**Countertop contactless card reader**

**Who and why**
- Small shops whose till can't take contactless cards. The reader stands beside the till, facing the customer.

**What it must do**
- Read ISO/IEC 14443 cards and phones up to 30 mm from a marked zone that can be found in dim light.
- Keep a card on the zone hands-free, embossed ones included (ID-1: 85.6 x 54 x 0.76 mm, 1.24 mm over the embossing).
- Show prompts on a display of at least 60 x 30 mm, with four status lamps and a tone.
- Let staff set the viewing angle over at least 30 degrees. It stays where it is set.

**Security**
- Opening the electronics erases the keys.
- Three plug-in security modules (ID-000, 25 x 15 x 0.76 mm) and the cable can be changed in the shop without erasing them.

**Connections**
- Power: the till's USB-A port, 5 V, 500 mA at most.
- Data: RS-232 at 9.6 kbit/s through the till's 8P8C socket.
- Both ports can be 1.2 m away.

**Limits**
- No wider than 120 mm and no taller than 200 mm at any angle.
- Footprint within a 105 mm circle.
- At most 600 g without the cable.

**Loads and surroundings**
- A 5 N tap anywhere in the marked zone, at any angle, neither moves the face nor tips the reader.
- A 50 N push or pull on the upper edge, with the stand held, breaks nothing.
- Indoors. The face is wiped daily, and dust must stay out of the display.

**Volume and cost**
- 20,000 a year.
- Factory cost of 45 euros at most, cable included.

The designer's answer:

**What a tap does to a light reader**

The tap decides the stand. The customer pushes square to the face, so the steepest setting is the worst. I put that at 29 degrees from upright and the flattest at 60, which gives 31 degrees of travel. The pivot is 76.5 mm above the counter. At 29 degrees, a push in the middle of the zone has a lever of 33 mm about the rear edge of the base. At the top of the zone the lever is 57 mm; a stop at 25 degrees would make it 63 mm.

The other load is a hand on the upper edge, 101 mm from the pivot: 50 N x 0.101 m = 5.1 N m against the end of the travel.

**Display above the zone**

Side by side, a 77.4 mm display module and a 78 mm antenna board take 155 mm, and only 120 mm is allowed. So the display goes above the card zone, in a head 100 mm wide, 159 mm long and 21 mm deep.

The face has two unbroken panels with a 4 mm crossbar between them. Both are 1 mm hard-coated polycarbonate sheet, flush with the frame and easy to wipe. Black film 0.2 mm thick lies behind them. It leaves a 69 x 36 mm window for the display and an outline of 67.5 x 48 mm for the card zone. Printed panels would still need tape. Film does both jobs, and the cost aim settles it.

**Keeping copper away from the loop**

One board for everything would be cheaper, but its ground copper would cancel the loop's field. I use two. The antenna board carries a 75 mm square loop 7 mm behind the face. The main board lies 2.5 mm behind it, and a 0.3 mm ferrite sheet covers it behind the loop. Eight pins join them without a cable. The frame's silver paint must be non-conductive for the same reason.

**Lighting an outline from its middle**

The outline is about 217 mm long. Twelve LEDs directly below it would be 18 mm apart and less than 6 mm behind the film, so they would show as spots. Instead they stand in a window in the middle of a clear acrylic guide and shine outwards into its edge. A 45 degree bevel turns the light up into a rim behind the outline.

The four status lamps use one polycarbonate light pipe, made four times, which ends in the top bevel.

**A place for the card**

A clear polycarbonate holder wraps the lower end of the head. Its two ribs stand 1.6 mm off the panel, enough for 1.24 mm of embossing. A card standing upright on the holder's floor has its middle 2 mm from the loop's centre. Two barbs clip into the rear shell, and two hooks 0.9 mm deep catch behind the frame's rim.

**Guarded room and open bay**

Two tamper switches sit at opposite corners of the main board, so no edge of the shell can lift along its whole length unnoticed. Rubber buffers 5 mm thick, squeezed to about 4 mm, hold them pressed and take up moulding tolerance.

The three module sockets and the cable's socket lie in a bay under a hatch with one screw. A wall in the shell reaches to 0.3 mm from the board and shuts the bay off from the rest. The hatch also closes in the cable's grommet.

**A hinge that moulding tolerance can't upset**

A 5 N tap at the bottom of the zone acts 30 mm from the pivot: 0.15 N m. The head's own weight adds about 0.03 N m.

The simple hinge squeezes a plastic fork on to the neck, but then the fork's width and creep set the friction. Here six disc springs press a steel sleeve through one ear on to the neck, and the neck on to the other ear. They give 210 N with 0.9 mm of stroke, so 0.1 mm of creep costs only about a ninth of the force. At a friction coefficient of 0.3 and mean radii of 3.2 and 4.2 mm, the hinge holds 0.3 x 210 N x 7.4 mm = 0.47 N m. The sleeve is hexagonal and turns with the mount, so tilting doesn't work the screw loose.

The mount and neck are glass-filled polyamide (PA6-GF30), because they carry the 5.1 N m. They also form both end stops.

**Weight where it is cheapest**

A cast zinc base would be heavy enough, but its visible surface would have to be ground and painted. A steel disc, 96 mm across and 4 mm thick, gives about 225 g from plain plate, and a thin ABS base covers it. Without the disc, the reader would tip at about 3.4 N at the top of the zone.

The neck is bolted straight to the disc, so a push on the head goes through steel to the counter. Rubber 104 mm across covers the underside almost to its edge. Separate feet would let the reader tip over the line between them.

**Processes at 20,000 a year**

- **Injection moulding:** frame, shell, hatch and base in ABS; neck and mount with side slides for the pivot; holder, guide and pipes in polished moulds. Walls are about 2 mm, with draft and cored bosses.
- **Steel-rule die:** panels, films, foam, buffers and bottom rubber. Each has one thickness and needs no mould.
- **Blanking:** the ballast. Its holes are narrower than the plate is thick, so they are drilled.
- **Circuit boards:** FR4, etched, drilled, populated and reflowed. Copper stays clear of edges and screws. The backup cell is soldered on after reflow, whose heat would ruin it.
- **Bought:** display, speaker, ferrite, backup cell, switches, pins, screws, springs, sleeve and a 1.5 m Y cable with USB-A and 8P8C plugs.

**Order of assembly**

1. Laminate the films to the panels and tape both into the frame.
2. Turn the frame face down. Lay in pipes, gasket, light guide and display.
3. Screw in the antenna board and stick the foam pad on the display. Plug the main board, with its ferrite sheet, on to the antenna board's pins, connect the display, screw the main board down and trim the loop.
4. Fit speaker and buffers in the shell, connect the speaker and close the shell with four screws.
5. Plug in the cable through the hatch opening, seat the grommet, load the modules and fit the hatch.
6. Screw on the mount and clip on the holder.
7. Bolt the neck to the ballast, slide the base over it, drive four screws from below and stick on the rubber.
8. Set the head on the neck and tighten the pivot until the six springs measure 2.7 mm.

**Check against the brief**

- **Width, height, footprint:** met; 104.5 mm of 120, about 177 mm of 200 at the steepest setting, and 104.5 mm of 105.
- **Mass:** not shown yet; 560 g is an estimate, only 40 g under the limit, so a complete reader must be weighed.
- **Angle:** to be tested; there are 31 degrees between the stops, but 0.1 mm of moulding error at a stop costs about 0.7. That error at both would leave 29.6, so the moulds must let the stops be trimmed. Staying where it is set rests on the friction in the next line.
- **Tap, face stays put:** 0.47 N m against 0.18 N m needed; the friction is to be tested. So is the rubber's grip: at 29 degrees the tap pushes the reader back with 4.4 N while 7.9 N rests on the counter, which takes a friction coefficient of 0.56.
- **Tap, no tipping:** to be tested, because it passes narrowly. The weight of 5.5 N acts about 56 mm from the rear edge. At 29 degrees that bears 9.3 N in the middle of the zone and 5.5 N x 56 mm / 57 mm = 5.4 N at its top. It takes both the wide base and the stop at 29 degrees. With a 94.5 mm base, an 86 mm disc and the stop at 25 degrees, the top of the zone would bear only about 4 N. Making that disc 6 mm thick would bring 4.7 N and nearly use up the 600 g. The wide base with the stop at 25 degrees would bring only about 5 N.
- **50 N on the upper edge:** to be tested. The neck's flange is estimated at 25 MPa. The end stops bear only 8 to 9 mm from the pivot and so take about 600 N; the stress in them and in the neck's 2.2 mm wall must be worked out first.
- **Reading at 30 mm:** to be tested. The estimate is 1.8 A/m at 40 mm, where the standard asks for 1.5. Each unit needs trimming.
- **Supply:** to be tested; about 450 mA is estimated with everything on.
- **Data:** to be tested; the cable ends in an 8P8C plug, and the main board is to carry the RS-232 interface, which has yet to be drawn.
- **Display:** met; 60 x 30 mm is asked, the window is 69 x 36 mm, and a 3 inch picture of 128 x 64 square dots measures about 68 x 34 mm.
- **Lamps and tone:** met; four lamps and a speaker.
- **Marked zone in dim light:** to be tested, as is the evenness of the outline.
- **Embossed cards:** met; 1.6 mm of room for 1.24 mm.
- **Key erasure:** to be tested, as is the backup cell's life. If the two corners without a switch can be pried open, they need one each. The lithium backup cell sits on the main board in the guarded room, guards the keys and keeps them while the cable is unplugged.
- **Modules and cable:** access isn't fully shown, and that the keys survive a change is to be tested; a hatch with one screw opens while the shell stays shut, and its bay of 63 x 30.5 mm has room for three 25 x 15 mm modules side by side. Their sockets aren't in the model yet, and must leave room to draw the modules out.
- **Cable reach:** met; the cable is ordered with 1.5 m from its grommet to the tip of each plug, for ports 1.2 m away. It is drawn shorter.
- **Wiping and dust:** to be tested. Tape and foam guard the display, but the shell's seam is an unsealed overlap.
- **Cost:** not costed; prices for parts, moulds and assembly must be summed against the 45 euros before release. Die-cut films, the plain steel disc, the shared light pipe and catalogue hinge parts serve it.

One more weak spot: screws alone locate the neck and the mount. Both need locating pegs.

design.py (build123d, millimetres) builds the pieces and their assembly, and ends with product, the parts list, where each made piece names the folder of its shop programs. Its other words: bodies: what moves as one, the first standing still; joins: how the copies of a body hold; joints: a tree, each at 0 in the pose drawn; holds_by: the pair that keeps a setting, or hand, or load; stops: copies that meet at the end of a range; cables: drawn only; order: each copy with the way it comes from, and how far; show: about six seconds of the product at work; carries: the load of its use; yearly: how many are made in a year; spec: the ratings, loads, sizes and flows of such a product; turn: leaves its place by turning. Part 1 of 2:

FILE: design.py
"""Countertop contactless card reader: a tilting head on a weighted round stand, with a USB and RS-232 Y cable."""
from math import cos, radians, sin, tan

from build123d import *


# Head: x across, y up the face, z out of the face, 0 at the middle of the face
WIDTH, LENGTH, DEPTH = 100, 159, 21
END_RADIUS, TOP_CORNER, BOTTOM_CORNER, SIDE_TAPER = 400, 11, 18, 0.85
WALL, DRAFT, RIB = 2, 0.6, 1.3
PLAY, CUT_PLAY = 0.15, 0.25  # clearance a side, for moulded and for cut pieces
SEAM_Z, FLOOR_Z, BACK_Z = -10, -2.6, WALL - DEPTH
SHELL_Z = SEAM_Z - 0.2  # the seam stays open, so that the case screws clamp bosses and board
# Sections of the housing: z, inset at the sides, inset at the ends
FRAME_SKIN = [(0, 3.5, 6.3), (-4.5, 0.3, 0.4), (SEAM_Z, 0, 0)]
SHELL_SKIN = [(SHELL_Z, 0, 0), (-13, 0.2, 0.2), (-DEPTH, 4.2, 4.2)]
FRAME_ROOM = [(FLOOR_Z, 4.3, 6.6), (-5.5, 2.4, 2.6), (SEAM_Z - 1, 2.2, 2.2)]
SHELL_ROOM = [(SEAM_Z + 2, 2.2, 2.2), (-12.5, 2.3, 2.3), (BACK_Z, 5.5, 5.5)]
SHOULDER_R, EDGE_R = 4, 1.5
LAP_INSET, LAP_HEIGHT = 1.1, 1.6  # lap of the seam

PANEL_INSET, PANEL_T, MASK_T = (4.5, 7.8), 1, 0.2
MASK_Z = -PANEL_T - MASK_T
BAR_Y, BAR_WIDTH = 17.4, 4
WINDOW, WINDOW_Y = (69, 36), 47
TAP_Y, RING, RING_CORNER, RING_WIDTH = -28, (67.5, 48), 8, 1.8
LAMP, LAMP_Y, LAMP_PITCH = (5, 3), 76.7, 2.25  # the pitch in degrees along the top edge
LAMP_ANGLES = [LAMP_PITCH * n for n in (1.5, 0.5, -0.5, -1.5)]
ARC_Y = LENGTH / 2 - END_RADIUS  # centre of the top edge's arc

# Behind the face
LCD, LCD_Y, LCD_Z, LCD_OPENING = (77.4, 52.4, 5.5), 44, FLOOR_Z - 1, (72, 39)  # 3 inch 128 x 64 module
FENCE_HEIGHT, FENCE_LENGTH, FENCE_PITCH = 3, 24, 36
GASKET_T, PAD, PAD_Y = 1.5, (60, 23, 3), 50
GUIDE_T, GUIDE_MARGIN, GUIDE_SHOULDER = 2.5, 0.35, 2
GUIDE_POSTS, GUIDE_POST_D = [(x, y) for x in (-13, 13) for y in (-8, 8)], 2
TAP_LEDS, TAP_LED_R, SCALLOP_R = 12, 8, 1.4
LED_Y = 74.6

# Boards and what holds them
BOARD_T, MAIN_Z, MAIN_INSET = 1.6, -11.1, (2.8, 3.3)
MAIN_BACK_Z = MAIN_Z - BOARD_T
ANTENNA, ANTENNA_Z, LOOP = 78, -7, 75
FERRITE, FERRITE_T = (90, 82), 0.3
CASE_SCREWS = [(side * x, y) for x, y in ((42, 62), (43, -58)) for side in (-1, 1)]
MAIN_SCREWS = [(x, 3) for x in (-43, 43)]
ANTENNA_SCREWS = [(x, y) for y in (31, -31) for x in (-31, 31)]
HEADER_Y, HEADER_PINS, HEADER_PITCH = -59, 8, 2.54
PIN, PIN_HOLE, PIN_PASSAGE, STRIP_T, SOCKET_T = 0.64, 1, 1.3, 2, 3.5
HEADER_XS = [(n - (HEADER_PINS - 1) / 2) * HEADER_PITCH for n in range(HEADER_PINS)]
SWITCHES = [(32, -58), (-39, 52)]  # at opposite corners, so that no edge of the shell lifts unnoticed
SWITCH_HEIGHT, SWITCH_TRAVEL, BUFFER_D, BUFFER_T = 2.5, 0.25, 5, 5
CELL_D, CELL_T, CELL_AT = 20, 3.2, (0, -28)  # backup cell for the keys, in the guarded room
FLEX_X, FLEX_Y, FLEX_SLOT = 16, 14.5, (9, 2)
CABLE_PLUG_AT, SPEAKER_PLUG_AT, LCD_PLUG_AT, PLUG_Z = (-23, 13.5), (38.5, 44), (FLEX_X, 6), MAIN_BACK_Z - 2.2

# Thread-forming screws: diameter, clearance hole, pilot hole, boss
BIG_D, BIG_CLEAR, BIG_PILOT, BIG_BOSS = 3, 3.3, 2.4, 6.2
SMALL_D, SMALL_CLEAR, SMALL_PILOT, SMALL_BOSS = 2.2, 2.5, 1.75, 4.8
WELL_D, WELL_BOSS, WELL_Z = 6.4, 9, MAIN_BACK_Z - WALL
PILOT_END_Z, BOSS_END_Z = MASK_Z - 0.9, MAIN_BACK_Z - 0.7
BIG_SCREW_L, SMALL_SCREW_L, COVER_SCREW_L = 10, 6, 12

# Back of the head
HATCH, HATCH_Y, HATCH_SCREW_Y, LEDGE = (66, 44), 27.5, 10, 1.5
TAB, TAB_XS, NAIL_NOTCH, NAIL_X = (10, 5), (-18, 18), (10, 2.5), 14
SAM_BAY, SAM_Y = (HATCH[0] - 2 * LEDGE, 30.5), 32.75
PLUG_BAY, PLUG_BAY_AT = (27, 24), (-18, 8.5)
BAY_WALL_Z = MAIN_BACK_Z - 0.3
GROMMET_NECK, GROMMET_CORNER, GROMMET_X, GROMMET_TAIL, GROMMET_NIB = (7, 6), 2.5, -11, 9, 0.4
GROMMET_Y = HATCH_Y - HATCH[1] / 2 - GROMMET_NECK[1] / 2
SPEAKER_D, SPEAKER_T, SPEAKER_Y, SOUND_HOLE, SOUND_CIRCLE = 20, 4, 61.5, 2, 5

# Card holder; the slot takes an ID-1 card, 0.76 thick and 1.24 over its embossing. Its section is given as (y, z)
HOLDER_WIDTH, HOLDER_CORNER, HOLDER_FRONT, HOLDER_BACK = 66, 10, 4.2, -19.7
HOLDER_TOP, HOLDER_FLOOR, HOLDER_BOTTOM = -55.5, -69, -81.4
SLOT, CARD_GAP, RIB_XS = 2.4, 1.6, (-12, 12)
HOLDER_OUTSIDE = [(-77.3, -24), (HOLDER_BOTTOM, -13), (-81.2, -3.8), (-75.8, 0.7), (-74.6, 5)]
HOLDER_INSIDE = [(-50, 0.25), (-73.4, 0), (-79.3, -4.4), (-79.7, SEAM_Z), (-79.5, -13.1), (-75.5, -DEPTH), (-58.5, -21.16), (-56.5, -21.6)]
TONGUE_XS, TONGUE_WIDTH, TONGUE_T = (-16, 16), 16, 2
BARB_Y, BARB_LENGTH, BARB_WIDTH, BARB = -61.5, 5, 6, 1.3
HOOK_Y, HOOK, HOOK_NOTCH = -71.3, 0.9, (7, 2.6)  # hooks under the ribs catch behind the frame's rim, in notches of the tap panel
GATE_POCKET, GATE_ROOM = (7, 3.5), 0.6  # inside the band, it clears the gate stubs of frame and shell, 0.5 high at most

# Stand
TILT, TILT_MIN, TILT_MAX = 33, 29, 60  # from upright; at its steepest the head clears the base by a finger
PIVOT, PIVOT_Y, PIVOT_D = (0, -6, 76.5), -22, 4
MOUNT, MOUNT_Y, MOUNT_T, MOUNT_GAP, STOP_Y, STOP_T = (82, 46), -6, 3, 7, -10, 3
MOUNT_SCREWS = [(x, MOUNT_Y + y) for y in (18, -18) for x in (-36, 36)]
NECK_LEAN, NECK_TAPER, NECK_WIDTH, NECK_OPENING = 18, 1.7, 35.4, (40, 19.5)
BASE_D, BASE_RIM, BASE_SIDE, BASE_BEVEL, BASE_TOP, STAND_WALL = 104.5, 1, 13, 2, 17, 2.2

# Tilt friction, 0.47 N m. Disc springs press a sleeve through the right ear on the neck, and the neck on the left ear,
# so the fork is never squeezed and its width sets no force
EAR_R, EAR_FLANK, EAR_SPAN, NUT_SINK = 7.5, 30, 48, 2.4
KNUCKLE_R, KNUCKLE_WIDTH, CHEEK_D, FORK_GAP = 6.5, 36, 12, 1.5
WASHER, NECK_WASHER = (4.3, 9, 0.8), (3.2, 7, 0.5)  # bore, outside, thickness: ISO 7089 M4, M3
SLEEVE_FLATS, SLEEVE_L, PIVOT_SCREW_L = 8, 8, 60
DISC, DISC_FITTED, DISCS = (4.2, 8, 0.4), 0.45, 6  # DIN 2093 A 8, 0.6 high when free: 210 N, with 0.9 of stroke in the stack

# Inside the base
COVER_D, BALLAST_D, BALLAST_T = 104, 96, 4
FLANGE, FLANGE_T, FLANGE_Y, ROOT_R = (60, 36), 4, 15, 2
FLANGE_Z = BASE_RIM + BALLAST_T
NECK_SCREWS, NECK_THREAD, NECK_SCREW_L = [(x, FLANGE_Y + y) for y in (13, -13) for x in (-25, 25)], 3, 8
COVER_SCREWS, COVER_HOLE, COUNTERSINK = [(x, y) for y in (14, -14) for x in (-35, 35)], 3.4, 6.4

# Cable and plugs, lying on the counter
CABLE_D, LEAD_D = 4, 3.6
JUNCTION, USB_BODY, RJ45_BOOT = (28, 15, 11), (32, 17, 8), (19, 12.5, 9.5)
USB_SHELL, USB_RELIEF = (12, 12, 4.5), 10  # USB type A
RJ45, RJ45_NOSE, RJ45_PITCH = (21, 11.7, 8), (16, 6.6), 1.02  # 8P8C, IEC 60603-7
JUNCTION_AT = Pos(-160, -53, JUNCTION[2] / 2)
USB_AT = Pos(82, -197, USB_BODY[2] / 2) * Rot(0, 0, -18)
RJ45_AT = Pos(13, -108, RJ45_BOOT[2] / 2) * Rot(0, 0, -24)

UP = (Align.CENTER, Align.CENTER, Align.MIN)
DOWN = (Align.CENTER, Align.CENTER, Align.MAX)
FLIP = Rot(0, 180, 0)
MOUNT_AT = Pos(PIVOT) * Rot(90 - TILT, 0, 0)
HEAD = MOUNT_AT * Pos(0, -PIVOT_Y, DEPTH + MOUNT_T + MOUNT_GAP)
NECK_AT = Pos(PIVOT) * Rot(NECK_LEAN, 0, 0)
LAMPS = [Pos(0, ARC_Y) * Rot(0, 0, angle) * Pos(0, -ARC_Y) for angle in LAMP_ANGLES]


def level(z):
    return Plane.XY.offset(z)


def outline(side, end):
    """The head's outline, widest at its lower corners, set in at its sides and its bowed ends."""
    with BuildSketch() as sketch:
        Trapezoid(WIDTH + 0.6 - 2 * side, LENGTH + 2, 90 - SIDE_TAPER)
        for y in (ARC_Y, -ARC_Y):
            with Locations((0, y)):
                Circle(END_RADIUS - end, mode=Mode.INTERSECT)
        fillet(sketch.vertices().sort_by(Axis.Y)[-2:], TOP_CORNER - side)
        fillet(sketch.vertices().sort_by(Axis.Y)[:2], BOTTOM_CORNER - side)
    return sketch.sketch


def hull(sections):
    return Solid.make_loft([Pos(0, 0, z) * outline(side, end).wire() for z, side, end in sections], ruled=True)


def posts(places, d, z_from, z_to, taper=DRAFT):
    """Round bosses or their holes, narrowing from z_from to z_to."""
    with BuildPart() as part:
        with BuildSketch(level(z_from)):
            with Locations(*places):
                Circle(d / 2)
        extrude(amount=z_to - z_from, taper=taper)
    return part.part


def ring(grow):
    """The outline of the lit ring, grown or shrunk."""
    with BuildSketch() as sketch:
        RectangleRounded(RING[0] + 2 * grow, RING[1] + 2 * grow, RING_CORNER + grow)
    return sketch.sketch


def panel(upper, play):
    """The black field above or below the crossbar."""
    with BuildSketch() as sketch:
        add(outline(PANEL_INSET[0] + play, PANEL_INSET[1] + play))
        way = 1 if upper else -1
        split(bisect_by=Plane((0, BAR_Y + way * (BAR_WIDTH / 2 + play), 0), z_dir=(0, way, 0)))
        fillet(sketch.vertices().group_by(Axis.Y)[0 if upper else -1], 0.8)
    return sketch.sketch


def outward(places, by):
    return [(x + by if x > 0 else x - by, y) for x, y in places]


def bay(grow):
    """The room that the hatch opens: SAM sockets, cable plug and the hatch's tabs."""
    tabs = [((x, HATCH_Y + HATCH[1] / 2 - 1), (TAB[0] + 2, TAB[1] + 3)) for x in TAB_XS]
    with BuildSketch() as sketch:
        for place, (across, along) in (((0, SAM_Y), SAM_BAY), (PLUG_BAY_AT, PLUG_BAY), *tabs):
            with Locations(place):
                Rectangle(across + 2 * grow, along + 2 * grow)
        fillet(sketch.vertices(), 0.6)
    return sketch.sketch


def make_front_frame():
    with BuildPart() as room:
        add(hull(FRAME_ROOM))
        with BuildSketch(level(FLOOR_Z)):  # ribs that tie the bosses to the wall
            with Locations(*outward(CASE_SCREWS + MAIN_SCREWS, BIG_BOSS)):
                Rectangle(2 * BIG_BOSS, RIB)
        extrude(amount=ANTENNA_Z - 1 - FLOOR_Z, taper=DRAFT, mode=Mode.SUBTRACT)
    with BuildPart() as frame:
        add(hull(FRAME_SKIN))
        fillet(frame.edges().group_by(Axis.Z)[2], SHOULDER_R)
        fillet(frame.edges().group_by(Axis.Z)[-1], EDGE_R)
        add(room.part, mode=Mode.SUBTRACT)
        with BuildSketch(level(SEAM_Z)):  # rebate for the shell's lip
            add(outline(LAP_INSET, LAP_INSET))
        extrude(amount=LAP_HEIGHT, mode=Mode.SUBTRACT)
        with BuildSketch():  # recesses of the two panels
            add([panel(True, 0), panel(False, 0)])
        extrude(amount=MASK_Z, mode=Mode.SUBTRACT)
        with BuildSketch():  # openings for display, light guide and lamps
            with Locations((0, WINDOW_Y)):
                RectangleRounded(*LCD_OPENING, 4)
            with Locations((0, TAP_Y)):
                add(ring(GUIDE_MARGIN + PLAY))
            with Locations(*[lamp * Pos(0, LAMP_Y) for lamp in LAMPS]):
                SlotOverall(*LAMP)
        extrude(amount=SEAM_Z, mode=Mode.SUBTRACT)
        with BuildSketch(level(FLOOR_Z)):  # fence round the display module
            with Locations((0, LCD_Y)):
                with GridLocations(LCD[0] + RIB + 2 * CUT_PLAY, 0, 2, 1):
                    Rectangle(RIB, FENCE_LENGTH)
                with GridLocations(FENCE_PITCH, LCD[1] + RIB + 2 * CUT_PLAY, 2, 2):
                    Rectangle(FENCE_LENGTH, RIB)
        extrude(amount=-FENCE_HEIGHT, taper=DRAFT)
        for places, boss, pilot, z in ((CASE_SCREWS, BIG_BOSS, BIG_PILOT, MAIN_Z), (MAIN_SCREWS, SMALL_BOSS, SMALL_PILOT, MAIN_Z),
                                       ([(x, TAP_Y + y) for x, y in ANTENNA_SCREWS], SMALL_BOSS, SMALL_PILOT, ANTENNA_Z)):
            add(posts(places, boss, FLOOR_Z, z))
            add(posts(places, pilot, z, PILOT_END_Z), mode=Mode.SUBTRACT)
    return frame.part


def make_rear_shell():
    mount_screws, hatch_screw = [(x, PIVOT_Y + y) for x, y in MOUNT_SCREWS], [(0, HATCH_SCREW_Y)]
    pockets = [(x, BARB_Y + BARB_LENGTH / 2) for x in TONGUE_XS]  # for the holder's barbs
    with BuildPart() as room:
        add(hull(SHELL_ROOM))
        fillet(room.edges().group_by(Axis.Z)[0], 1)
        with BuildSketch(level(BACK_Z)):  # the screw wells' bosses run into the wall
            with Locations(*outward(CASE_SCREWS, WELL_BOSS / 2)):
                SlotCenterToCenter(WELL_BOSS, WELL_BOSS)
        extrude(amount=MAIN_BACK_Z - BACK_Z, taper=DRAFT, mode=Mode.SUBTRACT)
    with BuildPart() as shell:
        add(hull(SHELL_SKIN))
        fillet(shell.edges().group_by(Axis.Z)[2], SHOULDER_R)
        fillet(shell.edges().group_by(Axis.Z)[0], EDGE_R)
        with BuildSketch(level(SHELL_Z)):  # lip
            add(outline(LAP_INSET + PLAY, LAP_INSET + PLAY))
        extrude(amount=LAP_HEIGHT - PLAY)
        add(room.part, mode=Mode.SUBTRACT)
        with BuildSketch(level(BACK_Z)):  # ledge for the hatch, which roofs the display's connector; rings for speaker and buffers
            with Locations((0, HATCH_Y)):
                RectangleRounded(HATCH[0] + 2 * LEDGE, HATCH[1] + 2 * LEDGE, 4)
            for places, r in (([(0, SPEAKER_Y)], SPEAKER_D / 2 + CUT_PLAY), (SWITCHES, BUFFER_D / 2 + 2 * CUT_PLAY)):
                with Locations(*places):
                    Circle(r + RIB)
                    Circle(r, mode=Mode.SUBTRACT)
            with Locations(*pockets):
                RectangleRounded(BARB_WIDTH + 2 * RIB, BARB_LENGTH + 2 * RIB, 1)
        extrude(amount=LEDGE)
        for grow, taper, mode in ((RIB, DRAFT, Mode.ADD), (0, -DRAFT, Mode.SUBTRACT)):  # a wall shuts the bay off from the guarded room
            with BuildSketch(level(BACK_Z)):
                add(bay(grow))
            extrude(amount=BAY_WALL_Z - BACK_Z, taper=taper, mode=mode)
        add(posts(mount_screws, BIG_BOSS, BACK_Z, BOSS_END_Z))
        add(posts(hatch_screw, SMALL_BOSS, BACK_Z, BOSS_END_Z))
        with BuildSketch(level(-DEPTH)):  # hatch opening, the grommet's seat behind two nibs, sound holes
            with Locations((0, HATCH_Y)):
                RectangleRounded(*HATCH, 2)
            with Locations((GROMMET_X, GROMMET_Y)):
                RectangleRounded(*GROMMET_NECK, GROMMET_CORNER)
                Rectangle(GROMMET_NECK[0] - 2 * GROMMET_NIB, GROMMET_NECK[1], align=(Align.CENTER, Align.MIN))
            with Locations((0, SPEAKER_Y)):
                Circle(SOUND_HOLE / 2)
                with PolarLocations(SOUND_CIRCLE, 6):
                    Circle(SOUND_HOLE / 2)
        extrude(amount=WALL, mode=Mode.SUBTRACT)
        with Locations(*[(x, y, -DEPTH) for x, y in pockets]):
            Box(BARB_WIDTH + 2 * PLAY, BARB_LENGTH + 2 * PLAY, BARB + PLAY, align=UP, mode=Mode.SUBTRACT)
        add(posts(CASE_SCREWS, WELL_D, -DEPTH, WELL_Z), mode=Mode.SUBTRACT)
        for places, d in ((CASE_SCREWS, BIG_CLEAR), (mount_screws, BIG_PILOT), (hatch_screw, SMALL_PILOT)):
            add(posts(places, d, -DEPTH, MAIN_BACK_Z, 0), mode=Mode.SUBTRACT)
    return shell.part


def make_hatch():
    with BuildPart() as hatch:
        with BuildSketch():
            RectangleRounded(HATCH[0] - 2 * PLAY, HATCH[1] - 2 * PLAY, 2)
            with Locations((0, HATCH_SCREW_Y - HATCH_Y)):
                Circle(SMALL_CLEAR / 2, mode=Mode.SUBTRACT)
        extrude(amount=-WALL)
        with Locations((NAIL_X, -HATCH[1] / 2)):  # a notch with a lip, for a fingernail
            Box(NAIL_NOTCH[0], 2 * NAIL_NOTCH[1], WALL, align=DOWN, mode=Mode.SUBTRACT)
            Box(NAIL_NOTCH[0], 2 * (NAIL_NOTCH[1] + LEDGE), WALL / 2, align=DOWN, mode=Mode.SUBTRACT)
        with Locations(*[(x, HATCH[1] / 2 - 0.5) for x in TAB_XS]):
            Box(*TAB, LEDGE, align=UP)
    return hatch.part


def make_lens():
    with BuildPart() as lens:
        extrude(panel(True, CUT_PLAY), PANEL_T, dir=(0, 0, 1))
    return lens.part


def make_display_border():
    """Adhesive on both sides, it masks the lens and tapes it to the frame."""
    with BuildPart() as border:
        with BuildSketch():
            add(panel(True, CUT_PLAY))
            with Locations((0, WINDOW_Y)):
                RectangleRounded(*WINDOW, 0.5, mode=Mode.SUBTRACT)
        extrude(amount=MASK_T)
    return border.part


def make_tap_panel():
    with BuildPart() as sheet:
        with BuildSketch() as sketch:
            add(panel(False, CUT_PLAY))
            with Locations(*[(x, HOOK_Y) for x in RIB_XS]):
                Rectangle(HOOK_NOTCH[0], 2 * HOOK_NOTCH[1], mode=Mode.SUBTRACT)
            fillet(sketch.vertices().sort_by_distance((0, HOOK_Y))[:8], 0.8)
        extrude(amount=PANEL_T)
    return sheet.part


def make_tap_border():
    """Adhesive on both sides, it masks the panel outside the lit outline and tapes it to the frame."""
    with BuildPart() as border:
        with BuildSketch():
            add(panel(False, CUT_PLAY))
            with Locations((0, TAP_Y)):
                add(ring(0), mode=Mode.SUBTRACT)
        extrude(amount=MASK_T)
    return border.part


def make_tap_pad():
    """It masks the panel inside the lit outline, and comes on one liner with the border."""
    with BuildPart() as pad:
        extrude(ring(-RING_WIDTH), MASK_T)
    return pad.part


def make_gasket():
    """Squeezed to 1 between frame and display module."""
    with BuildPart() as gasket:
        with BuildSketch():
            RectangleRounded(*LCD[:2], 1)
            with Locations((0, WINDOW_Y - LCD_Y)):
                RectangleRounded(LCD_OPENING[0] - 1, LCD_OPENING[1] - 1, 3, mode=Mode.SUBTRACT)
        extrude(amount=GASKET_T)
    return gasket.part


def make_display_pad():
    """Squeezed to 2 by the main board; it presses the display module forward."""
    with BuildPart() as pad:
        with BuildSketch():
            RectangleRounded(*PAD[:2], 1)
        extrude(amount=PAD[2])
    return pad.part


def make_tamper_buffer():
    """Soft rubber, squeezed to 4 by the shell. It holds the tamper switch pressed with 3 to 8 N and takes up the tolerances."""
    with BuildPart() as buffer:
        Cylinder(BUFFER_D / 2, BUFFER_T, align=UP)
    return buffer.part

def make_light_guide():
    """A clear plate, lit edgewise from a window in its middle. A scallop before each LED spreads its light, and the bevel turns it up into the frosted rim."""
    plate_z, inner = ANTENNA_Z + GUIDE_T, GUIDE_MARGIN - GUIDE_T
    with BuildPart() as guide:
        with BuildSketch(level(plate_z)):
            add(ring(GUIDE_MARGIN))
        extrude(amount=-GUIDE_T, taper=45)
        for grow, z in ((GUIDE_SHOULDER, FLOOR_Z), (GUIDE_MARGIN, MASK_Z - PLAY)):  # shoulder and rim
            with BuildSketch(level(plate_z)):
                add(ring(grow))
            extrude(amount=z - plate_z, taper=DRAFT)
        with BuildSketch(level(plate_z)):
            add(ring(inner))
        extrude(amount=-plate_z, taper=-DRAFT, mode=Mode.SUBTRACT)
        add(posts(GUIDE_POSTS, GUIDE_POST_D, plate_z, MASK_Z - PLAY))  # they back the tap panel
        with BuildSketch(level(plate_z)):
            Circle(TAP_LED_R)
            with PolarLocations(TAP_LED_R, TAP_LEDS):
                Circle(SCALLOP_R)
        extrude(amount=-GUIDE_T, mode=Mode.SUBTRACT)
    return guide.part

def make_light_pipe():
    """An oval stem flush with the top bevel, on a web that bridges the LED and stands on the main board."""
    stem_z = SEAM_Z + LAP_HEIGHT
    with BuildPart() as pipe:
        with BuildSketch(level(stem_z)):
            SlotOverall(LAMP[0] - 2 * PLAY, LAMP[1] - 2 * PLAY)
        extrude(amount=-stem_z)
        split(bisect_by=Plane((0, 0, -2.4), z_dir=(0, 3, 4)), keep=Keep.BOTTOM)
        with BuildSketch(Plane.YZ):
            Polygon((0, -4.4), (-2.2, -4.4), (-4.9, -7.2), (-4.9, MAIN_Z), (-3.5, MAIN_Z), (-3.5, MAIN_Z + 1.2), (-0.8, MAIN_Z + 1.2), (0, stem_z), align=None)
        extrude(amount=0.9, both=True)
    return pipe.part


def bowed(rest, shift=0):
    """A section between the holder's outside and the points of rest, swept along the arc of the head's lower end."""
    outside, axis = [(y + shift, z) for y, z in HOLDER_OUTSIDE], Axis((0, -ARC_Y, 0), (0, 0, 1))
    with BuildPart() as part:
        with BuildSketch(Plane.YZ):
            with BuildLine():
                FilletPolyline(*outside, radius=SHOULDER_R)
                Polyline(outside[-1], *rest, outside[0])
            make_face()
        revolve(axis=axis, revolution_arc=20)
    return part.part.rotate(axis, -10)


def barb_windows():
    # Slits through which the mould forms the barbs and the hooks
    with BuildPart() as windows:
        for xs, y, z, height in ((TONGUE_XS, BARB_Y, -DEPTH, BARB), (RIB_XS, HOOK_Y, -HOOK, HOOK)):
            with BuildSketch(Plane.XZ.offset(-y)):
                with Locations(*[(x, z + height / 2) for x in xs]):
                    Rectangle(BARB_WIDTH, height + 0.6)
            extrude(amount=y - HOLDER_BOTTOM, taper=-DRAFT)
    return windows.part


def make_card_holder():
    with BuildPart() as holder:
        add(bowed([(HOLDER_INSIDE[0][0], HOLDER_OUTSIDE[-1][1]), *HOLDER_INSIDE, (HOLDER_INSIDE[-1][0], HOLDER_OUTSIDE[0][1])]))
        with BuildSketch(Plane.XZ.offset(-HOLDER_BOTTOM)):  # band and tongues, seen from below
            with Locations((0, (HOLDER_FRONT + HOLDER_BACK) / 2)):
                Rectangle(HOLDER_WIDTH, HOLDER_FRONT - HOLDER_BACK)
            with Locations(*[(x, -DEPTH) for x in TONGUE_XS]):
                Rectangle(TONGUE_WIDTH, 2 * TONGUE_T)
        extrude(amount=HOLDER_BOTTOM - HOLDER_TOP, taper=DRAFT, mode=Mode.INTERSECT)
        with BuildSketch(Plane.YZ):  # the card's slot
            Polygon((HOLDER_FLOOR, -1), (HOLDER_TOP + 5, -1), (HOLDER_TOP + 5, SLOT + 0.2), (HOLDER_FLOOR, SLOT), align=None)
        extrude(amount=HOLDER_WIDTH, both=True, mode=Mode.SUBTRACT)
        fillet(holder.edges().filter_by(Axis.Z, tolerance=1).group_by(Axis.Y)[-1], HOLDER_CORNER)
        for x in RIB_XS:  # ribs with a lead-in
            for y, z, thick in ((HOLDER_FLOOR, CARD_GAP, RIB + 0.3), (HOLDER_TOP - 7, CARD_GAP + PLAY, RIB + 0.15), (HOLDER_TOP - 2, SLOT, RIB)):
                with BuildSketch(Plane.XZ.offset(-y)):
                    with Locations((x, z)):
                        Rectangle(thick, SLOT + 0.5 - z, align=(Align.CENTER, Align.MIN))
            loft(ruled=True)
        for x in TONGUE_XS:  # barbs; a fingernail under each tongue's tip lifts them out
            with BuildSketch(Plane.YZ.offset(x)):
                with Locations((BARB_Y, -DEPTH)):
                    Polygon((0, -0.8), (BARB_LENGTH, -0.8), (0.5, BARB), (0, BARB), align=None)
            extrude(amount=BARB_WIDTH / 2, both=True)
        for x in RIB_XS:  # hooks that take a push on the lip; they ride up the frame's bevel
            with BuildSketch(Plane.YZ.offset(x)):
                Polygon((HOOK_Y, -HOOK), (HOOK_Y + 1, -HOOK), (HOLDER_FLOOR - 0.2, 0.4), (HOOK_Y, 0.4), align=None)
            extrude(amount=BARB_WIDTH / 2, both=True)
        add(barb_windows(), mode=Mode.SUBTRACT)
        with BuildSketch(Plane.XZ.offset(LENGTH / 2 + GATE_ROOM)):  # pocket over the seam, its sides sloping into the wall
            with Locations((0, SEAM_Z)):
                RectangleRounded(*GATE_POCKET, 1)
        extrude(amount=-2 * GATE_ROOM, taper=-60, mode=Mode.SUBTRACT)
    return holder.part


def make_main_board():
    """Its top, with most parts, faces the rear shell."""
    with BuildPart() as board:
        with BuildSketch():
            add(outline(*MAIN_INSET))
            for places, d in ((CASE_SCREWS, BIG_CLEAR), (MAIN_SCREWS, SMALL_CLEAR)):
                with Locations(*places):
                    Circle(d / 2, mode=Mode.SUBTRACT)
            with Locations(*[(x, HEADER_Y) for x in HEADER_XS]):  # the antenna board's pins pass through into the socket
                Circle(PIN_PASSAGE / 2, mode=Mode.SUBTRACT)
            with Locations((-FLEX_X, FLEX_Y)):  # for the display's flex tail
                SlotOverall(*FLEX_SLOT, mode=Mode.SUBTRACT)
        extrude(amount=BOARD_T)
    return board.part


def make_antenna_board():
    with BuildPart() as board:
        with BuildSketch():
            RectangleRounded(ANTENNA, ANTENNA, 3)
            with Locations(*ANTENNA_SCREWS):
                Circle(SMALL_CLEAR / 2, mode=Mode.SUBTRACT)
            with Locations(*[(x, HEADER_Y - TAP_Y) for x in HEADER_XS]):
                Circle(PIN_HOLE / 2, mode=Mode.SUBTRACT)
        extrude(amount=BOARD_T)
    return board.part


def make_head_mount():
    """About the pivot. The wall between the ears meets the neck when the head stands steepest."""
    lean, flank = radians(TILT_MIN + NECK_LEAN - NECK_TAPER), radians(EAR_FLANK)
    land = [(y, (KNUCKLE_R + y * sin(lean)) / cos(lean)) for y in (STOP_Y - STOP_T / 2, STOP_Y)]
    tip, root = (EAR_R * cos(flank), -EAR_R * sin(flank)), EAR_R / cos(flank) + MOUNT_GAP * tan(flank)
    with BuildPart() as mount:
        with BuildSketch(level(MOUNT_GAP)):
            with Locations((0, MOUNT_Y)):
                RectangleRounded(*MOUNT, 5)
            with Locations(*MOUNT_SCREWS):
                Circle(BIG_CLEAR / 2, mode=Mode.SUBTRACT)
        extrude(amount=MOUNT_T)
        with BuildSketch(Plane.YZ):
            Circle(EAR_R)
            Polygon((-tip[0], tip[1]), tip, (root, MOUNT_GAP), (-root, MOUNT_GAP), align=None)
            Circle(PIVOT_D / 2 + PLAY, mode=Mode.SUBTRACT)
        extrude(amount=EAR_SPAN / 2, both=True)
        with BuildSketch(level(MOUNT_GAP)):  # room for the knuckle, with a gap on the right; the sleeve's play lets the left ear lie flat on its cheek
            with Locations((FORK_GAP / 2, 0)):
                Rectangle(KNUCKLE_WIDTH + FORK_GAP, MOUNT[1])
        extrude(amount=-MOUNT_GAP - EAR_R - 1, taper=-DRAFT, mode=Mode.SUBTRACT)
        with BuildSketch(Plane.YZ):  # the sleeve slides in the right ear but cannot turn, so tilting never works the screw loose
            RegularPolygon(SLEEVE_FLATS / 2 + PLAY, 6, major_radius=False)
        extrude(amount=EAR_SPAN / 2, mode=Mode.SUBTRACT)
        with BuildSketch(Plane.YZ):
            Polygon(*land, (STOP_Y + PLAY, MOUNT_GAP), (STOP_Y - STOP_T - 1, MOUNT_GAP), (STOP_Y - STOP_T, land[0][1]), align=None)
        extrude(amount=EAR_SPAN / 2, both=True)
        with BuildSketch(Plane.YZ.offset(-EAR_SPAN / 2)):  # pocket for the ISO 10511 M4 nut
            RegularPolygon(3.6, 6, major_radius=False)
        extrude(amount=NUT_SINK, mode=Mode.SUBTRACT)
    return mount.part


def neck_hull(inset):
    """The neck about its pivot, along -z. Its flat top meets the mount when the head leans furthest."""
    reach, slant = PIVOT[2] + 10, radians(90 - TILT_MAX - NECK_LEAN)
    flare = 2 * (reach * tan(radians(NECK_TAPER)) - inset)
    with BuildPart() as body:
        with BuildSketch(Plane.YZ) as side:
            Trapezoid(2 * KNUCKLE_R + flare, 2 * reach, 90 - NECK_TAPER)
            split(bisect_by=Plane((0, (MOUNT_GAP - inset) / cos(slant), 0), z_dir=(-sin(slant), cos(slant), 0)), keep=Keep.BOTTOM)
            fillet(side.vertices().sort_by(Axis.Y)[-2], KNUCKLE_R - inset)
        extrude(amount=NECK_WIDTH, both=True)
        with BuildSketch(Plane.XZ):
            Trapezoid(NECK_WIDTH + flare, 2 * reach, 90 - NECK_TAPER)
        extrude(amount=NECK_WIDTH, both=True, mode=Mode.INTERSECT)
        fillet([edge for edge in body.edges() if abs(edge.center().X) > 1 and edge.center().Z > 1 - reach], max(EDGE_R - inset, 0.5))
    return body.part


def make_neck():
    upright = NECK_AT.inverse()
    drift = FLANGE_T * tan(radians(NECK_LEAN))  # the screws cross the flange aslant to the mould's pins
    with BuildPart() as neck:
        add(neck_hull(0))
        with BuildSketch(Plane(upright * Pos(0, FLANGE_Y, FLANGE_Z))):
            RectangleRounded(*FLANGE, 5)
            with Locations(*[(x, y - FLANGE_Y + drift / 2) for x, y in NECK_SCREWS]):
                SlotCenterToCenter(drift, BIG_CLEAR, rotation=90, mode=Mode.SUBTRACT)
        extrude(amount=FLANGE_T / cos(radians(NECK_LEAN)), dir=(0, 0, 1))
        split(bisect_by=Plane(upright * Pos(0, 0, FLANGE_Z)))
        flange_top = neck.faces().filter_by(Plane(upright)).sort_by(Axis.Z)[-1]
        fillet(flange_top.inner_wires().sort_by(SortBy.LENGTH)[-1].edges(), ROOT_R)
        Cylinder(CHEEK_D / 2, KNUCKLE_WIDTH, rotation=(0, 90, 0))  # cheeks for the sleeve and the left ear
        add(neck_hull(STAND_WALL), mode=Mode.SUBTRACT)
        Cylinder(PIVOT_D / 2 + PLAY, KNUCKLE_WIDTH, rotation=(0, 90, 0), mode=Mode.SUBTRACT)
    return neck.part


def base_hull(inset):
    r = BASE_D / 2 - inset
    shoulder, slip = r - BASE_SIDE * tan(radians(2 * DRAFT)), inset * tan(radians(22.5))
    rim = (shoulder - BASE_BEVEL + inset - slip, BASE_SIDE + BASE_BEVEL - inset)
    with BuildPart() as body:
        with BuildSketch(Plane.XZ):
            with BuildLine():
                Polyline((0, BASE_TOP - inset), (0, BASE_RIM), (r, BASE_RIM), (shoulder, BASE_SIDE - slip), rim)
                TangentArc((0, BASE_TOP - inset), rim, tangent=(1, 0))
            make_face()
        revolve()
    return body.part


def make_base():
    opening_y = PIVOT[1] + (PIVOT[2] - BASE_TOP + 1.5) * tan(radians(NECK_LEAN))
    with BuildPart() as room:
        add(base_hull(STAND_WALL))
        add(posts(COVER_SCREWS, BIG_BOSS, BASE_TOP, FLANGE_Z), mode=Mode.SUBTRACT)
        with BuildSketch(level(BASE_TOP)):  # ribs that hold the ballast down
            with PolarLocations(BALLAST_D / 2, 4):
                Rectangle(10, RIB)
        extrude(amount=FLANGE_Z - BASE_TOP, taper=DRAFT, mode=Mode.SUBTRACT)
    with BuildPart() as base:
        add(base_hull(0))
        add(room.part, mode=Mode.SUBTRACT)
        with BuildSketch(level(BASE_SIDE)):  # the neck passes through from below
            with Locations((0, opening_y)):
                RectangleRounded(*NECK_OPENING, 1.2)
        extrude(amount=BASE_TOP - BASE_SIDE, mode=Mode.SUBTRACT)
        add(posts(COVER_SCREWS, BIG_PILOT, FLANGE_Z, BASE_RIM + COVER_SCREW_L + 1), mode=Mode.SUBTRACT)
    return base.part


def make_ballast():
    """Flush with the base's rim. The neck is bolted to it, so that a push on the head goes through steel to the counter."""
    with BuildPart() as ballast:
        with BuildSketch():
            Circle(BALLAST_D / 2)
            with Locations(*NECK_SCREWS):
                Circle(NECK_THREAD / 2, mode=Mode.SUBTRACT)
        extrude(amount=BALLAST_T)
        with Locations(*[Pos(x, y) * FLIP for x, y in COVER_SCREWS]):
            CounterSinkHole(COVER_HOLE / 2, COUNTERSINK / 2, counter_sink_angle=90)
    return ballast.part


def make_bottom_cover():
    """Rubber under ballast and rim: the reader stands on it out to the base's edge, all round."""
    with BuildPart() as cover:
        Cylinder(COVER_D / 2, BASE_RIM, align=UP)
    return cover.part


# Bought parts


def make_tapping_screw(d, length):
    head_d, head_h, point = 1.9 * d, 0.83 * d, 0.8 * d
    with BuildPart() as screw:
        with BuildSketch(Plane.XZ):
            Polygon((0, -length), (d / 2 - point / 2, -length), (d / 2, point - length), (d / 2, 0), (head_d / 2, 0), (head_d / 2, 0.55 * head_h), (head_d / 3, head_h), (0, head_h), align=None)
        revolve()
        with Locations(Pos(0, 0, head_h), Pos(0, 0, head_h) * Rot(0, 0, 90)):
            Box(head_d / 2, d / 5, head_h / 2, align=DOWN, mode=Mode.SUBTRACT)
    return screw.part


def make_cover_screw():
    r = BIG_D / 2
    with BuildPart() as screw:
        with BuildSketch(Plane.XZ):
            Polygon((0, -COVER_SCREW_L), (r - 0.5, -COVER_SCREW_L), (r, 1 - COVER_SCREW_L), (r, -r), (BIG_D, 0), (0, 0), align=None)
        revolve()
        with Locations(Rot(0, 0, 0), Rot(0, 0, 90)):
            Box(BIG_D, 0.6, 1.2, align=DOWN, mode=Mode.SUBTRACT)
    return screw.part


def make_neck_screw():
    with BuildPart() as screw:
        Cylinder(NECK_THREAD / 2, NECK_SCREW_L, align=DOWN)
        Cylinder(2.8, 2.4, align=UP)
        fillet(screw.edges().sort_by(Axis.Z)[-1], 1)
        with Locations(Pos(0, 0, 2.4), Pos(0, 0, 2.4) * Rot(0, 0, 90)):
            Box(2.8, 0.6, 1.2, align=DOWN, mode=Mode.SUBTRACT)
    return screw.part


def make_pivot_screw():
    with BuildPart() as screw:
        Cylinder(PIVOT_D / 2, PIVOT_SCREW_L, align=DOWN)
        Cylinder(3.5, 4, align=UP)
        with BuildSketch(level(4)):
            RegularPolygon(1.5, 6, major_radius=False)
        extrude(amount=-2.4, mode=Mode.SUBTRACT)
    return screw.part


def make_washer(bore, outside, thickness):
    with BuildPart() as washer:
        Cylinder(outside / 2, thickness, align=UP)
        Hole(bore / 2)
    return washer.part


def make_sleeve():
    with BuildPart() as sleeve:
        with BuildSketch():
            RegularPolygon(SLEEVE_FLATS / 2, 6, major_radius=False, rotation=90)
        extrude(amount=SLEEVE_L)
        Hole(PIVOT_D / 2 + PLAY)
    return sleeve.part


def make_disc_spring():
    """Drawn pressed, about its middle plane."""
    bore, outside, thickness = DISC
    half = DISC_FITTED / 2
    with BuildPart() as disc:
        with BuildSketch(Plane.XZ):
            Polygon((bore / 2, half), (bore / 2, half - thickness), (outside / 2, -half), (outside / 2, thickness - half), align=None)
        revolve()
    return disc.part


def make_lock_nut():
    with BuildPart() as nut:
        with BuildSketch():
            RegularPolygon(3.5, 6, major_radius=False)
        extrude(amount=3.2)
        Cylinder(3.3, 5, align=UP)
        Hole(PIVOT_D / 2)
    return nut.part


def make_lcd():
    with BuildPart() as lcd:
        Box(*LCD, align=DOWN)
    return lcd.part


def make_ferrite():
    """It covers the main board behind the whole loop, whose field the copper would otherwise cancel."""
    with BuildPart() as ferrite:
        with BuildSketch():
            with Locations((0, TAP_Y)):
                RectangleRounded(*FERRITE, 9)
            with Locations(*CASE_SCREWS, *MAIN_SCREWS):
                Circle(BIG_BOSS / 2 + 1, mode=Mode.SUBTRACT)
            with Locations((0, HEADER_Y)):
                RectangleRounded((HEADER_PINS + 1) * HEADER_PITCH, 2 * HEADER_PITCH, 1, mode=Mode.SUBTRACT)
        extrude(amount=FERRITE_T)
    return ferrite.part


def make_header_pin():
    """About the antenna board's back, with a point that finds the socket."""
    with BuildPart() as pin:
        with Locations((0, 0, 3)):
            Box(PIN, PIN, 10, align=DOWN)
        chamfer(pin.edges().group_by(Axis.Z)[0], 0.2)
    return pin.part


def make_header_strip(height):
    """The insulator of the pin header, or the body of its socket."""
    with BuildPart() as strip:
        with BuildSketch():
            Rectangle(HEADER_PINS * HEADER_PITCH, HEADER_PITCH)
            with GridLocations(HEADER_PITCH, 0, HEADER_PINS, 1):
                Rectangle(PIN, PIN, mode=Mode.SUBTRACT)
        extrude(amount=-height)
    return strip.part


def make_tamper_switch():
    """Drawn pressed."""
    with BuildPart() as switch:
        Box(6.5, 6, 1.8, align=UP)
        Cylinder(1.65, SWITCH_HEIGHT - SWITCH_TRAVEL, align=UP)
        with GridLocations(7, 4, 2, 2):  # legs
            Box(1, 0.6, 0.2, align=UP)
    return switch.part


def make_backup_cell():
    with BuildPart() as cell:
        Cylinder(CELL_D / 2, CELL_T, align=UP)
        with GridLocations(CELL_D + 2, 0, 2, 1):  # tabs
            Box(5, 4, 0.2, align=UP)
    return cell.part


def make_speaker():
    with BuildPart() as speaker:
        Cylinder(SPEAKER_D / 2, SPEAKER_T / 2, align=UP)
        Cylinder(SPEAKER_D / 3, SPEAKER_T, align=UP)
        Cylinder(SPEAKER_D / 2 - 1.5, 0.6, align=UP, mode=Mode.SUBTRACT)
    return speaker.part


def make_grommet():
    """Moulded on the cable; it slides from the hatch opening past two nibs into its seat."""
    across, along = GROMMET_NECK
    with BuildPart() as grommet:
        with BuildSketch():
            RectangleRounded(across, along, GROMMET_CORNER)
        extrude(amount=-WALL)
        with Locations((0, -1, 0.75), (0, -1, -WALL - 0.75)):
            Box(across + 4, along + 2, 1.5)
        with Locations((0, 0, -WALL - 1.5)):
            Cone(CABLE_D / 2 + 0.5, along / 2 - PLAY, GROMMET_TAIL, align=DOWN)
        Hole(CABLE_D / 2)
    return grommet.part


def make_junction():
    length, width, height = JUNCTION
    with BuildPart() as junction:
        for x, size in ((-0.5, 0.7), (-0.4, 1), (-0.25, 0.95), (0, 1), (0.25, 0.9), (0.4, 0.95), (0.5, 0.55)):
            with BuildSketch(Plane.YZ.offset(x * length)):
                RectangleRounded(width * size, height * size, 2)
        loft(ruled=True)
        with Locations((-7, 2, height / 2), (4, 2, height / 2)):
            Cylinder(0.7, 2, mode=Mode.SUBTRACT)
    return junction.part


def make_usb_body():
    length, width, height = USB_BODY
    w = width / 2
    with BuildPart() as body:
        with BuildSketch():
            Polygon((0, 0), (0, w - 0.5), (-7, w), (-14, w - 0.3), (-18, w + 0.3), (-23, w), (-25.5, w - 2), (-length, w - 2), (-length, 0), align=None)
            mirror(about=Plane.XZ)
        extrude(amount=height / 2, both=True)
        fillet(body.edges().filter_by(Plane.XY), 0.9)
        with Locations((-10.5, 0)), GridLocations(1.2, width, 6, 2):  # finger grips
            Box(0.6, 1.4, height, mode=Mode.SUBTRACT)
        with Locations((-11, 0, height / 2)):
            Box(17, 10, 0.5, mode=Mode.SUBTRACT)
        with Locations((-26.5, 0, height / 2)):
            Cylinder(0.6, 2, mode=Mode.SUBTRACT)
        with Locations(Pos(-length, 0) * Rot(0, -90, 0)):  # ribbed relief
            Cylinder(2.8, USB_RELIEF, align=UP)
        for x, rib, r in ((0, 3.6, 3.8), (4.5, 1.3, 3.7), (6.6, 1.3, 3.6), (8.7, 1.3, 3.4)):
            with Locations(Pos(-length - x, 0) * Rot(0, -90, 0)):
                Cylinder(r, rib, align=UP)
    return body.part


def make_usb_shell():
    length, width, height = USB_SHELL
    with BuildPart() as shell:
        with BuildSketch(Plane.YZ):
            RectangleRounded(width, height, 0.6)
            RectangleRounded(width - 0.6, height - 0.6, 0.3, mode=Mode.SUBTRACT)
        extrude(amount=length)
        with Locations((length - 6.2, 0)), GridLocations(0, 5.5, 1, 2):
            Box(2, 2.5, height, mode=Mode.SUBTRACT)
    return shell.part


def make_usb_tongue():
    length, width, height = USB_SHELL
    with BuildPart() as tongue:
        with BuildSketch(Plane.YZ):
            with Locations((0, height / 4 - 0.15)):
                RectangleRounded(width - 0.6, height / 2 - 0.3, 0.3)
        extrude(amount=length - 0.3)
    return tongue.part


def make_rj45_boot():
    length, width, height = RJ45_BOOT
    with BuildPart() as boot:
        for x, across, high in ((0, width, height), (-6, width, height), (-length, 7, 6.5)):
            with BuildSketch(Plane.YZ.offset(x)):
                RectangleRounded(across, high, 1.5)
        loft(ruled=True)
        for x in (-10, -12.3, -14.6, -16.9):  # grooves of the relief
            with BuildSketch(Plane.YZ.offset(x)):
                Rectangle(width, height)
                RectangleRounded(width + 0.42 * x + 0.4, height + 0.23 * x - 0.6, 1, mode=Mode.SUBTRACT)
            extrude(amount=-0.9, mode=Mode.SUBTRACT)
    return boot.part


def make_rj45_contacts():
    """Eight blades, each crimped into its core."""
    with BuildPart() as contacts:
        with GridLocations(0, RJ45_PITCH, 1, 8):
            with Locations((RJ45[0] - 2.5, 0, -1.6)):
                Box(3.6, 0.35, 3.6)
            with Locations((RJ45[0] / 2 - 1.5, 0, -0.5)):
                Cylinder(0.4, RJ45[0] - 3, rotation=(0, 90, 0))
    return contacts.part

def make_rj45_plug():
    length, width, height = RJ45
    with BuildPart() as plug:
        with Locations((length / 2, 0)):
            Box(*RJ45)
        chamfer(plug.edges().filter_by(Axis.X), 0.4)
        with Locations((length, 0, height / 2)):  # the nose that enters the jack
            Box(2 * RJ45_NOSE[0], width, 2 * (height - RJ45_NOSE[1]), mode=Mode.SUBTRACT)
        with BuildSketch(Plane.XZ):  # latch
            Polygon((length, 2.6), (length, 3.6), (14.5, 4.8), (14.5, 3.9), (length - 2, 3), (length - 2, 2.6), align=None)
        extrude(amount=3, both=True)
        with BuildSketch(Plane.XZ):
            Polygon((14.5, 3.9), (14.5, 4.8), (4, 7), (4, 6.2), align=None)
        extrude(amount=1.6, both=True)
        with Locations((length - 2.5, 0, -2)), GridLocations(0, RJ45_PITCH, 1, 8):
            Box(5, 0.55, 4.4, mode=Mode.SUBTRACT)
        with Locations((length / 2 - 1, 0, -0.5)):  # channel for the cores
            Box(length - 2, 8.4, 1, mode=Mode.SUBTRACT)
    return plug.part


if __name__ == "__main__":
    pipe, pin, switch, buffer = make_light_pipe(), make_header_pin(), make_tamper_switch(), make_tamper_buffer()
    small_screw, big_screw = make_tapping_screw(SMALL_D, SMALL_SCREW_L), make_tapping_screw(BIG_D, BIG_SCREW_L)
    neck_screw, cover_screw = make_neck_screw(), make_cover_screw()
    washer, neck_washer, disc = make_washer(*WASHER), make_washer(*NECK_WASHER), make_disc_spring()

    cheek = MOUNT_AT * Pos(KNUCKLE_WIDTH / 2, 0) * Rot(0, 90, 0)
    stack, stack_height = cheek * Pos(0, 0, SLEEVE_L + WASHER[2]), DISCS * DISC_FITTED
    assembly = Compound(children=[
        HEAD * make_front_frame(),  # Front frame-1
        HEAD * make_rear_shell(),  # Rear shell-1
        HEAD * Pos(0, HATCH_Y, BACK_Z) * make_hatch(),  # Hatch-1
        HEAD * Pos(0, 0, MASK_Z) * make_display_border(),  # Display border-1
        HEAD * Pos(0, 0, -PANEL_T) * make_lens(),  # Display lens-1
        HEAD * Pos(0, LCD_Y, LCD_Z) * make_gasket(),  # Display gasket-1
        HEAD * Pos(0, LCD_Y, LCD_Z) * make_lcd(),  # LCD module-1
        HEAD * Pos(0, PAD_Y, MAIN_Z) * make_display_pad(),  # Display pad-1
        HEAD * Pos(0, 0, -PANEL_T) * make_tap_panel(),  # Tap panel-1
        HEAD * Pos(0, 0, MASK_Z) * make_tap_border(),  # Tap border-1
        HEAD * Pos(0, TAP_Y, MASK_Z) * make_tap_pad(),  # Tap pad-1
        HEAD * Pos(0, TAP_Y) * make_light_guide(),  # Light guide-1
        HEAD * LAMPS[0] * Pos(0, LAMP_Y) * pipe,  # Blue light pipe-1
        HEAD * LAMPS[1] * Pos(0, LAMP_Y) * pipe,  # Amber light pipe-1
        HEAD * LAMPS[2] * Pos(0, LAMP_Y) * pipe,  # Green light pipe-1
        HEAD * LAMPS[3] * Pos(0, LAMP_Y) * pipe,  # Red light pipe-1
        HEAD * make_card_holder(),  # Card holder-1
        HEAD * Pos(0, TAP_Y, ANTENNA_Z - BOARD_T) * make_antenna_board(),  # Antenna board-1
        HEAD * Pos(0, 0, MAIN_Z) * make_ferrite(),  # Ferrite sheet-1
        HEAD * Pos(0, HEADER_Y, ANTENNA_Z - BOARD_T) * make_header_strip(STRIP_T),  # Header strip-1
        *[HEAD * Pos(x, HEADER_Y, ANTENNA_Z - BOARD_T) * pin for x in HEADER_XS],  # Header pin
        HEAD * Pos(0, HEADER_Y, MAIN_BACK_Z) * make_header_strip(SOCKET_T),  # Header socket-1
        HEAD * Pos(0, 0, MAIN_Z) * FLIP * make_main_board(),  # Main board-1
        HEAD * Pos(*CELL_AT, MAIN_BACK_Z) * FLIP * make_backup_cell(),  # Backup cell-1
        *[HEAD * Pos(x, y, MAIN_BACK_Z) * FLIP * switch for x, y in SWITCHES],  # Tamper switch
        *[HEAD * Pos(x, y, BACK_Z) * buffer for x, y in SWITCHES],  # Tamper buffer
        HEAD * Pos(0, SPEAKER_Y, BACK_Z) * make_speaker(),  # Speaker-1
        HEAD * Pos(GROMMET_X, GROMMET_Y, BACK_Z) * make_grommet(),  # Cable grommet-1
        *[HEAD * Pos(x, TAP_Y + y, ANTENNA_Z - BOARD_T) * FLIP * small_screw for x, y in ANTENNA_SCREWS],  # Board screw
        *[HEAD * Pos(x, y, MAIN_BACK_Z) * FLIP * small_screw for x, y in MAIN_SCREWS],  # Board screw
        HEAD * Pos(0, HATCH_SCREW_Y, -DEPTH) * FLIP * small_screw,  # Hatch screw-1
        *[HEAD * Pos(x, y, WELL_Z) * FLIP * big_screw for x, y in CASE_SCREWS],  # Case screw
        MOUNT_AT * make_head_mount(),  # Head mount-1
        *[MOUNT_AT * Pos(x, y, MOUNT_GAP) * FLIP * big_screw for x, y in MOUNT_SCREWS],  # Mount screw
        cheek * make_sleeve(),  # Pivot sleeve-1
        *[stack * Pos(0, 0, z) * washer for z in (-WASHER[2], stack_height)],  # Washer
        *[stack * Pos(0, 0, (n + 0.5) * DISC_FITTED) * Rot(0, 180 * n, 0) * disc for n in range(DISCS)],  # Disc spring
        stack * Pos(0, 0, stack_height + WASHER[2]) * make_pivot_screw(),  # Pivot screw-1
        MOUNT_AT * Pos(NUT_SINK - EAR_SPAN / 2, 0) * Rot(0, -90, 0) * Rot(0, 0, 90) * make_lock_nut(),  # Lock nut-1
        NECK_AT * make_neck(),  # Neck-1
        make_base(),  # Base-1
        Pos(0, 0, BASE_RIM) * make_ballast(),  # Ballast-1
        make_bottom_cover(),  # Bottom cover-1
        *[Pos(x, y, FLANGE_Z + FLANGE_T) * neck_washer for x, y in NECK_SCREWS],  # Neck washer
        *[Pos(x, y, FLANGE_Z + FLANGE_T + NECK_WASHER[2]) * neck_screw for x, y in NECK_SCREWS],  # Neck screw
        *[Pos(x, y, BASE_RIM + COUNTERSINK / 2 - BIG_D) * FLIP * cover_screw for x, y in COVER_SCREWS],  # Cover screw
        JUNCTION_AT * make_junction(),  # Y junction-1
        USB_AT * make_usb_body(),  # USB plug-1
        USB_AT * make_usb_shell(),  # USB shell-1
        USB_AT * make_usb_tongue(),  # USB tongue-1
        RJ45_AT * make_rj45_boot(),  # RJ45 boot-1
        RJ45_AT * make_rj45_plug(),  # RJ45 plug-1
        RJ45_AT * make_rj45_contacts(),  # RJ45 contacts-1
    ])


def made(folder, material, finish):
    return {"folder": folder, "material": material, "finish": finish}


def bought(name, material, finish, grams):
    return {"bought": name, "material": material, "finish": finish, "grams": grams}


def copies(name, first, last):
    return [f"{name}-{n}" for n in range(first, last + 1)]


def way(place, *direction):
    return list((Location((0, 0, 0), place.orientation) * Pos(*direction)).position)


def through(body, place, point, direction):
    return [body, list((place * Pos(*point)).position), way(place, *direction)]


def lying(d, *points):
    """Points (x, y, heading) of a cable on the counter."""
    return [["stand", [x, y, d / 2], [cos(radians(a)), sin(radians(a)), 0]] for x, y, a in points]


FRONT, REAR = way(HEAD, 0, 0, 1), way(HEAD, 0, 0, -1)
PIPES = ["Blue light pipe-1", "Amber light pipe-1", "Green light pipe-1", "Red light pipe-1"]
HEADER_UNIT, PINS = "pin header 1 x 8, 2.54 mm, pins 10 long, 3 A", copies("Header pin", 1, HEADER_PINS)
SPRING_STACK = ["Washer-2", *copies("Disc spring", 1, DISCS)[::-1], "Washer-1", "Pivot sleeve-1"]  # from the pivot screw's head
TAMPER_SWITCHES, TAMPER_BUFFERS = copies("Tamper switch", 1, 2), copies("Tamper buffer", 1, 2)
USB_UNIT, RJ45_UNIT = "moulded USB-A plug 5 V of the Y cable", "RJ45 8P8C plug with boot of the Y cable"

product = {
    "name": "Countertop contactless card reader",
    "yearly": 20000,
    "pieces": {
        "Front frame": made("front_frame", "ABS", "#b9c1c4 paint"),
        "Rear shell": made("rear_shell", "ABS", "black plastic"),
        "Hatch": made("hatch", "ABS", "black plastic"),
        "Display border": made("display_border", "PC", "#060606 plastic"),
        "Display lens": made("display_lens", "PC", "#101010 clear"),
        "Display gasket": made("display_gasket", "foam", "black foam"),
        "Display pad": made("display_pad", "foam", "black foam"),
        "Tap panel": made("tap_panel", "PC", "#101010 clear"),
        "Tap border": made("tap_border", "PC", "#060606 plastic"),
        "Tap pad": made("tap_pad", "PC", "#060606 plastic"),
        "Tamper buffer": made("tamper_buffer", "rubber EPDM", "black rubber"),
        "Light guide": made("light_guide", "acrylic", "#86dcf8 plastic"),
        "Blue light pipe": made("light_pipe", "PC", "#6fd8f5 plastic"),
        "Amber light pipe": made("light_pipe", "PC", "#ffab94 plastic"),
        "Green light pipe": made("light_pipe", "PC", "#6ff09a plastic"),
        "Red light pipe": made("light_pipe", "PC", "#ff8fa5 plastic"),
        "Card holder": made("card_holder", "PC", "clear"),
        "Antenna board": made("antenna_board", "FR4", "white plastic"),
        "Main board": made("main_board", "FR4", "green plastic"),
        "Head mount": made("head_mount", "PA6-GF30", "black plastic"),
        "Neck": made("neck", "PA6-GF30", "black plastic"),
        "Base": made("base", "ABS", "black plastic"),
        "Ballast": made("ballast", "mild steel S235", "zinc steel"),
        "Bottom cover": made("bottom_cover", "rubber EPDM", "black rubber"),
        "LCD module": bought("graphic LCD module 128 x 64, SPI, 3.3 V, white backlight 3.1 V 40 mA, flex tail", "glass", "#cfe4ff plastic", 32),
        "Ferrite sheet": bought("self-adhesive ferrite sheet for 13.56 MHz, permeability 150, 0.3 mm, cut to shape", "ferrite", "dark grey plastic", 10),
        "Header strip": bought(HEADER_UNIT, "plastic", "black plastic", 0.15),
        "Header pin": bought(HEADER_UNIT, "brass", "gold", 0.03),
        "Header socket": bought("SMD socket strip 1 x 8, 2.54 mm, bottom entry, 3.5 high, 3 A", "plastic", "black plastic", 0.4),
        "Backup cell": bought("lithium cell CR2032 with solder tabs, 3 V", "steel", "nickel", 3),
        "Tamper switch": bought("SMD tactile switch 6.5 x 6 x 2.5, 1.6 N, travel 0.25, 15 V 20 mA", "plastic", "black plastic", 0.15),
        "Speaker": bought("speaker 20 mm, 32 ohm 0.5 W, with leads and adhesive ring", "steel", "zinc steel", 2.5),
        "Cable grommet": bought("moulded strain relief grommet of the Y cable, which is 1.5 m long from here to the tip of each plug", "PVC", "black plastic", 1),
        "Y junction": bought("moulded junction of the Y cable", "PVC", "black plastic", 6),
        "USB plug": bought(USB_UNIT, "PVC", "black plastic", 6),
        "USB shell": bought(USB_UNIT, "steel", "nickel", 0.8),
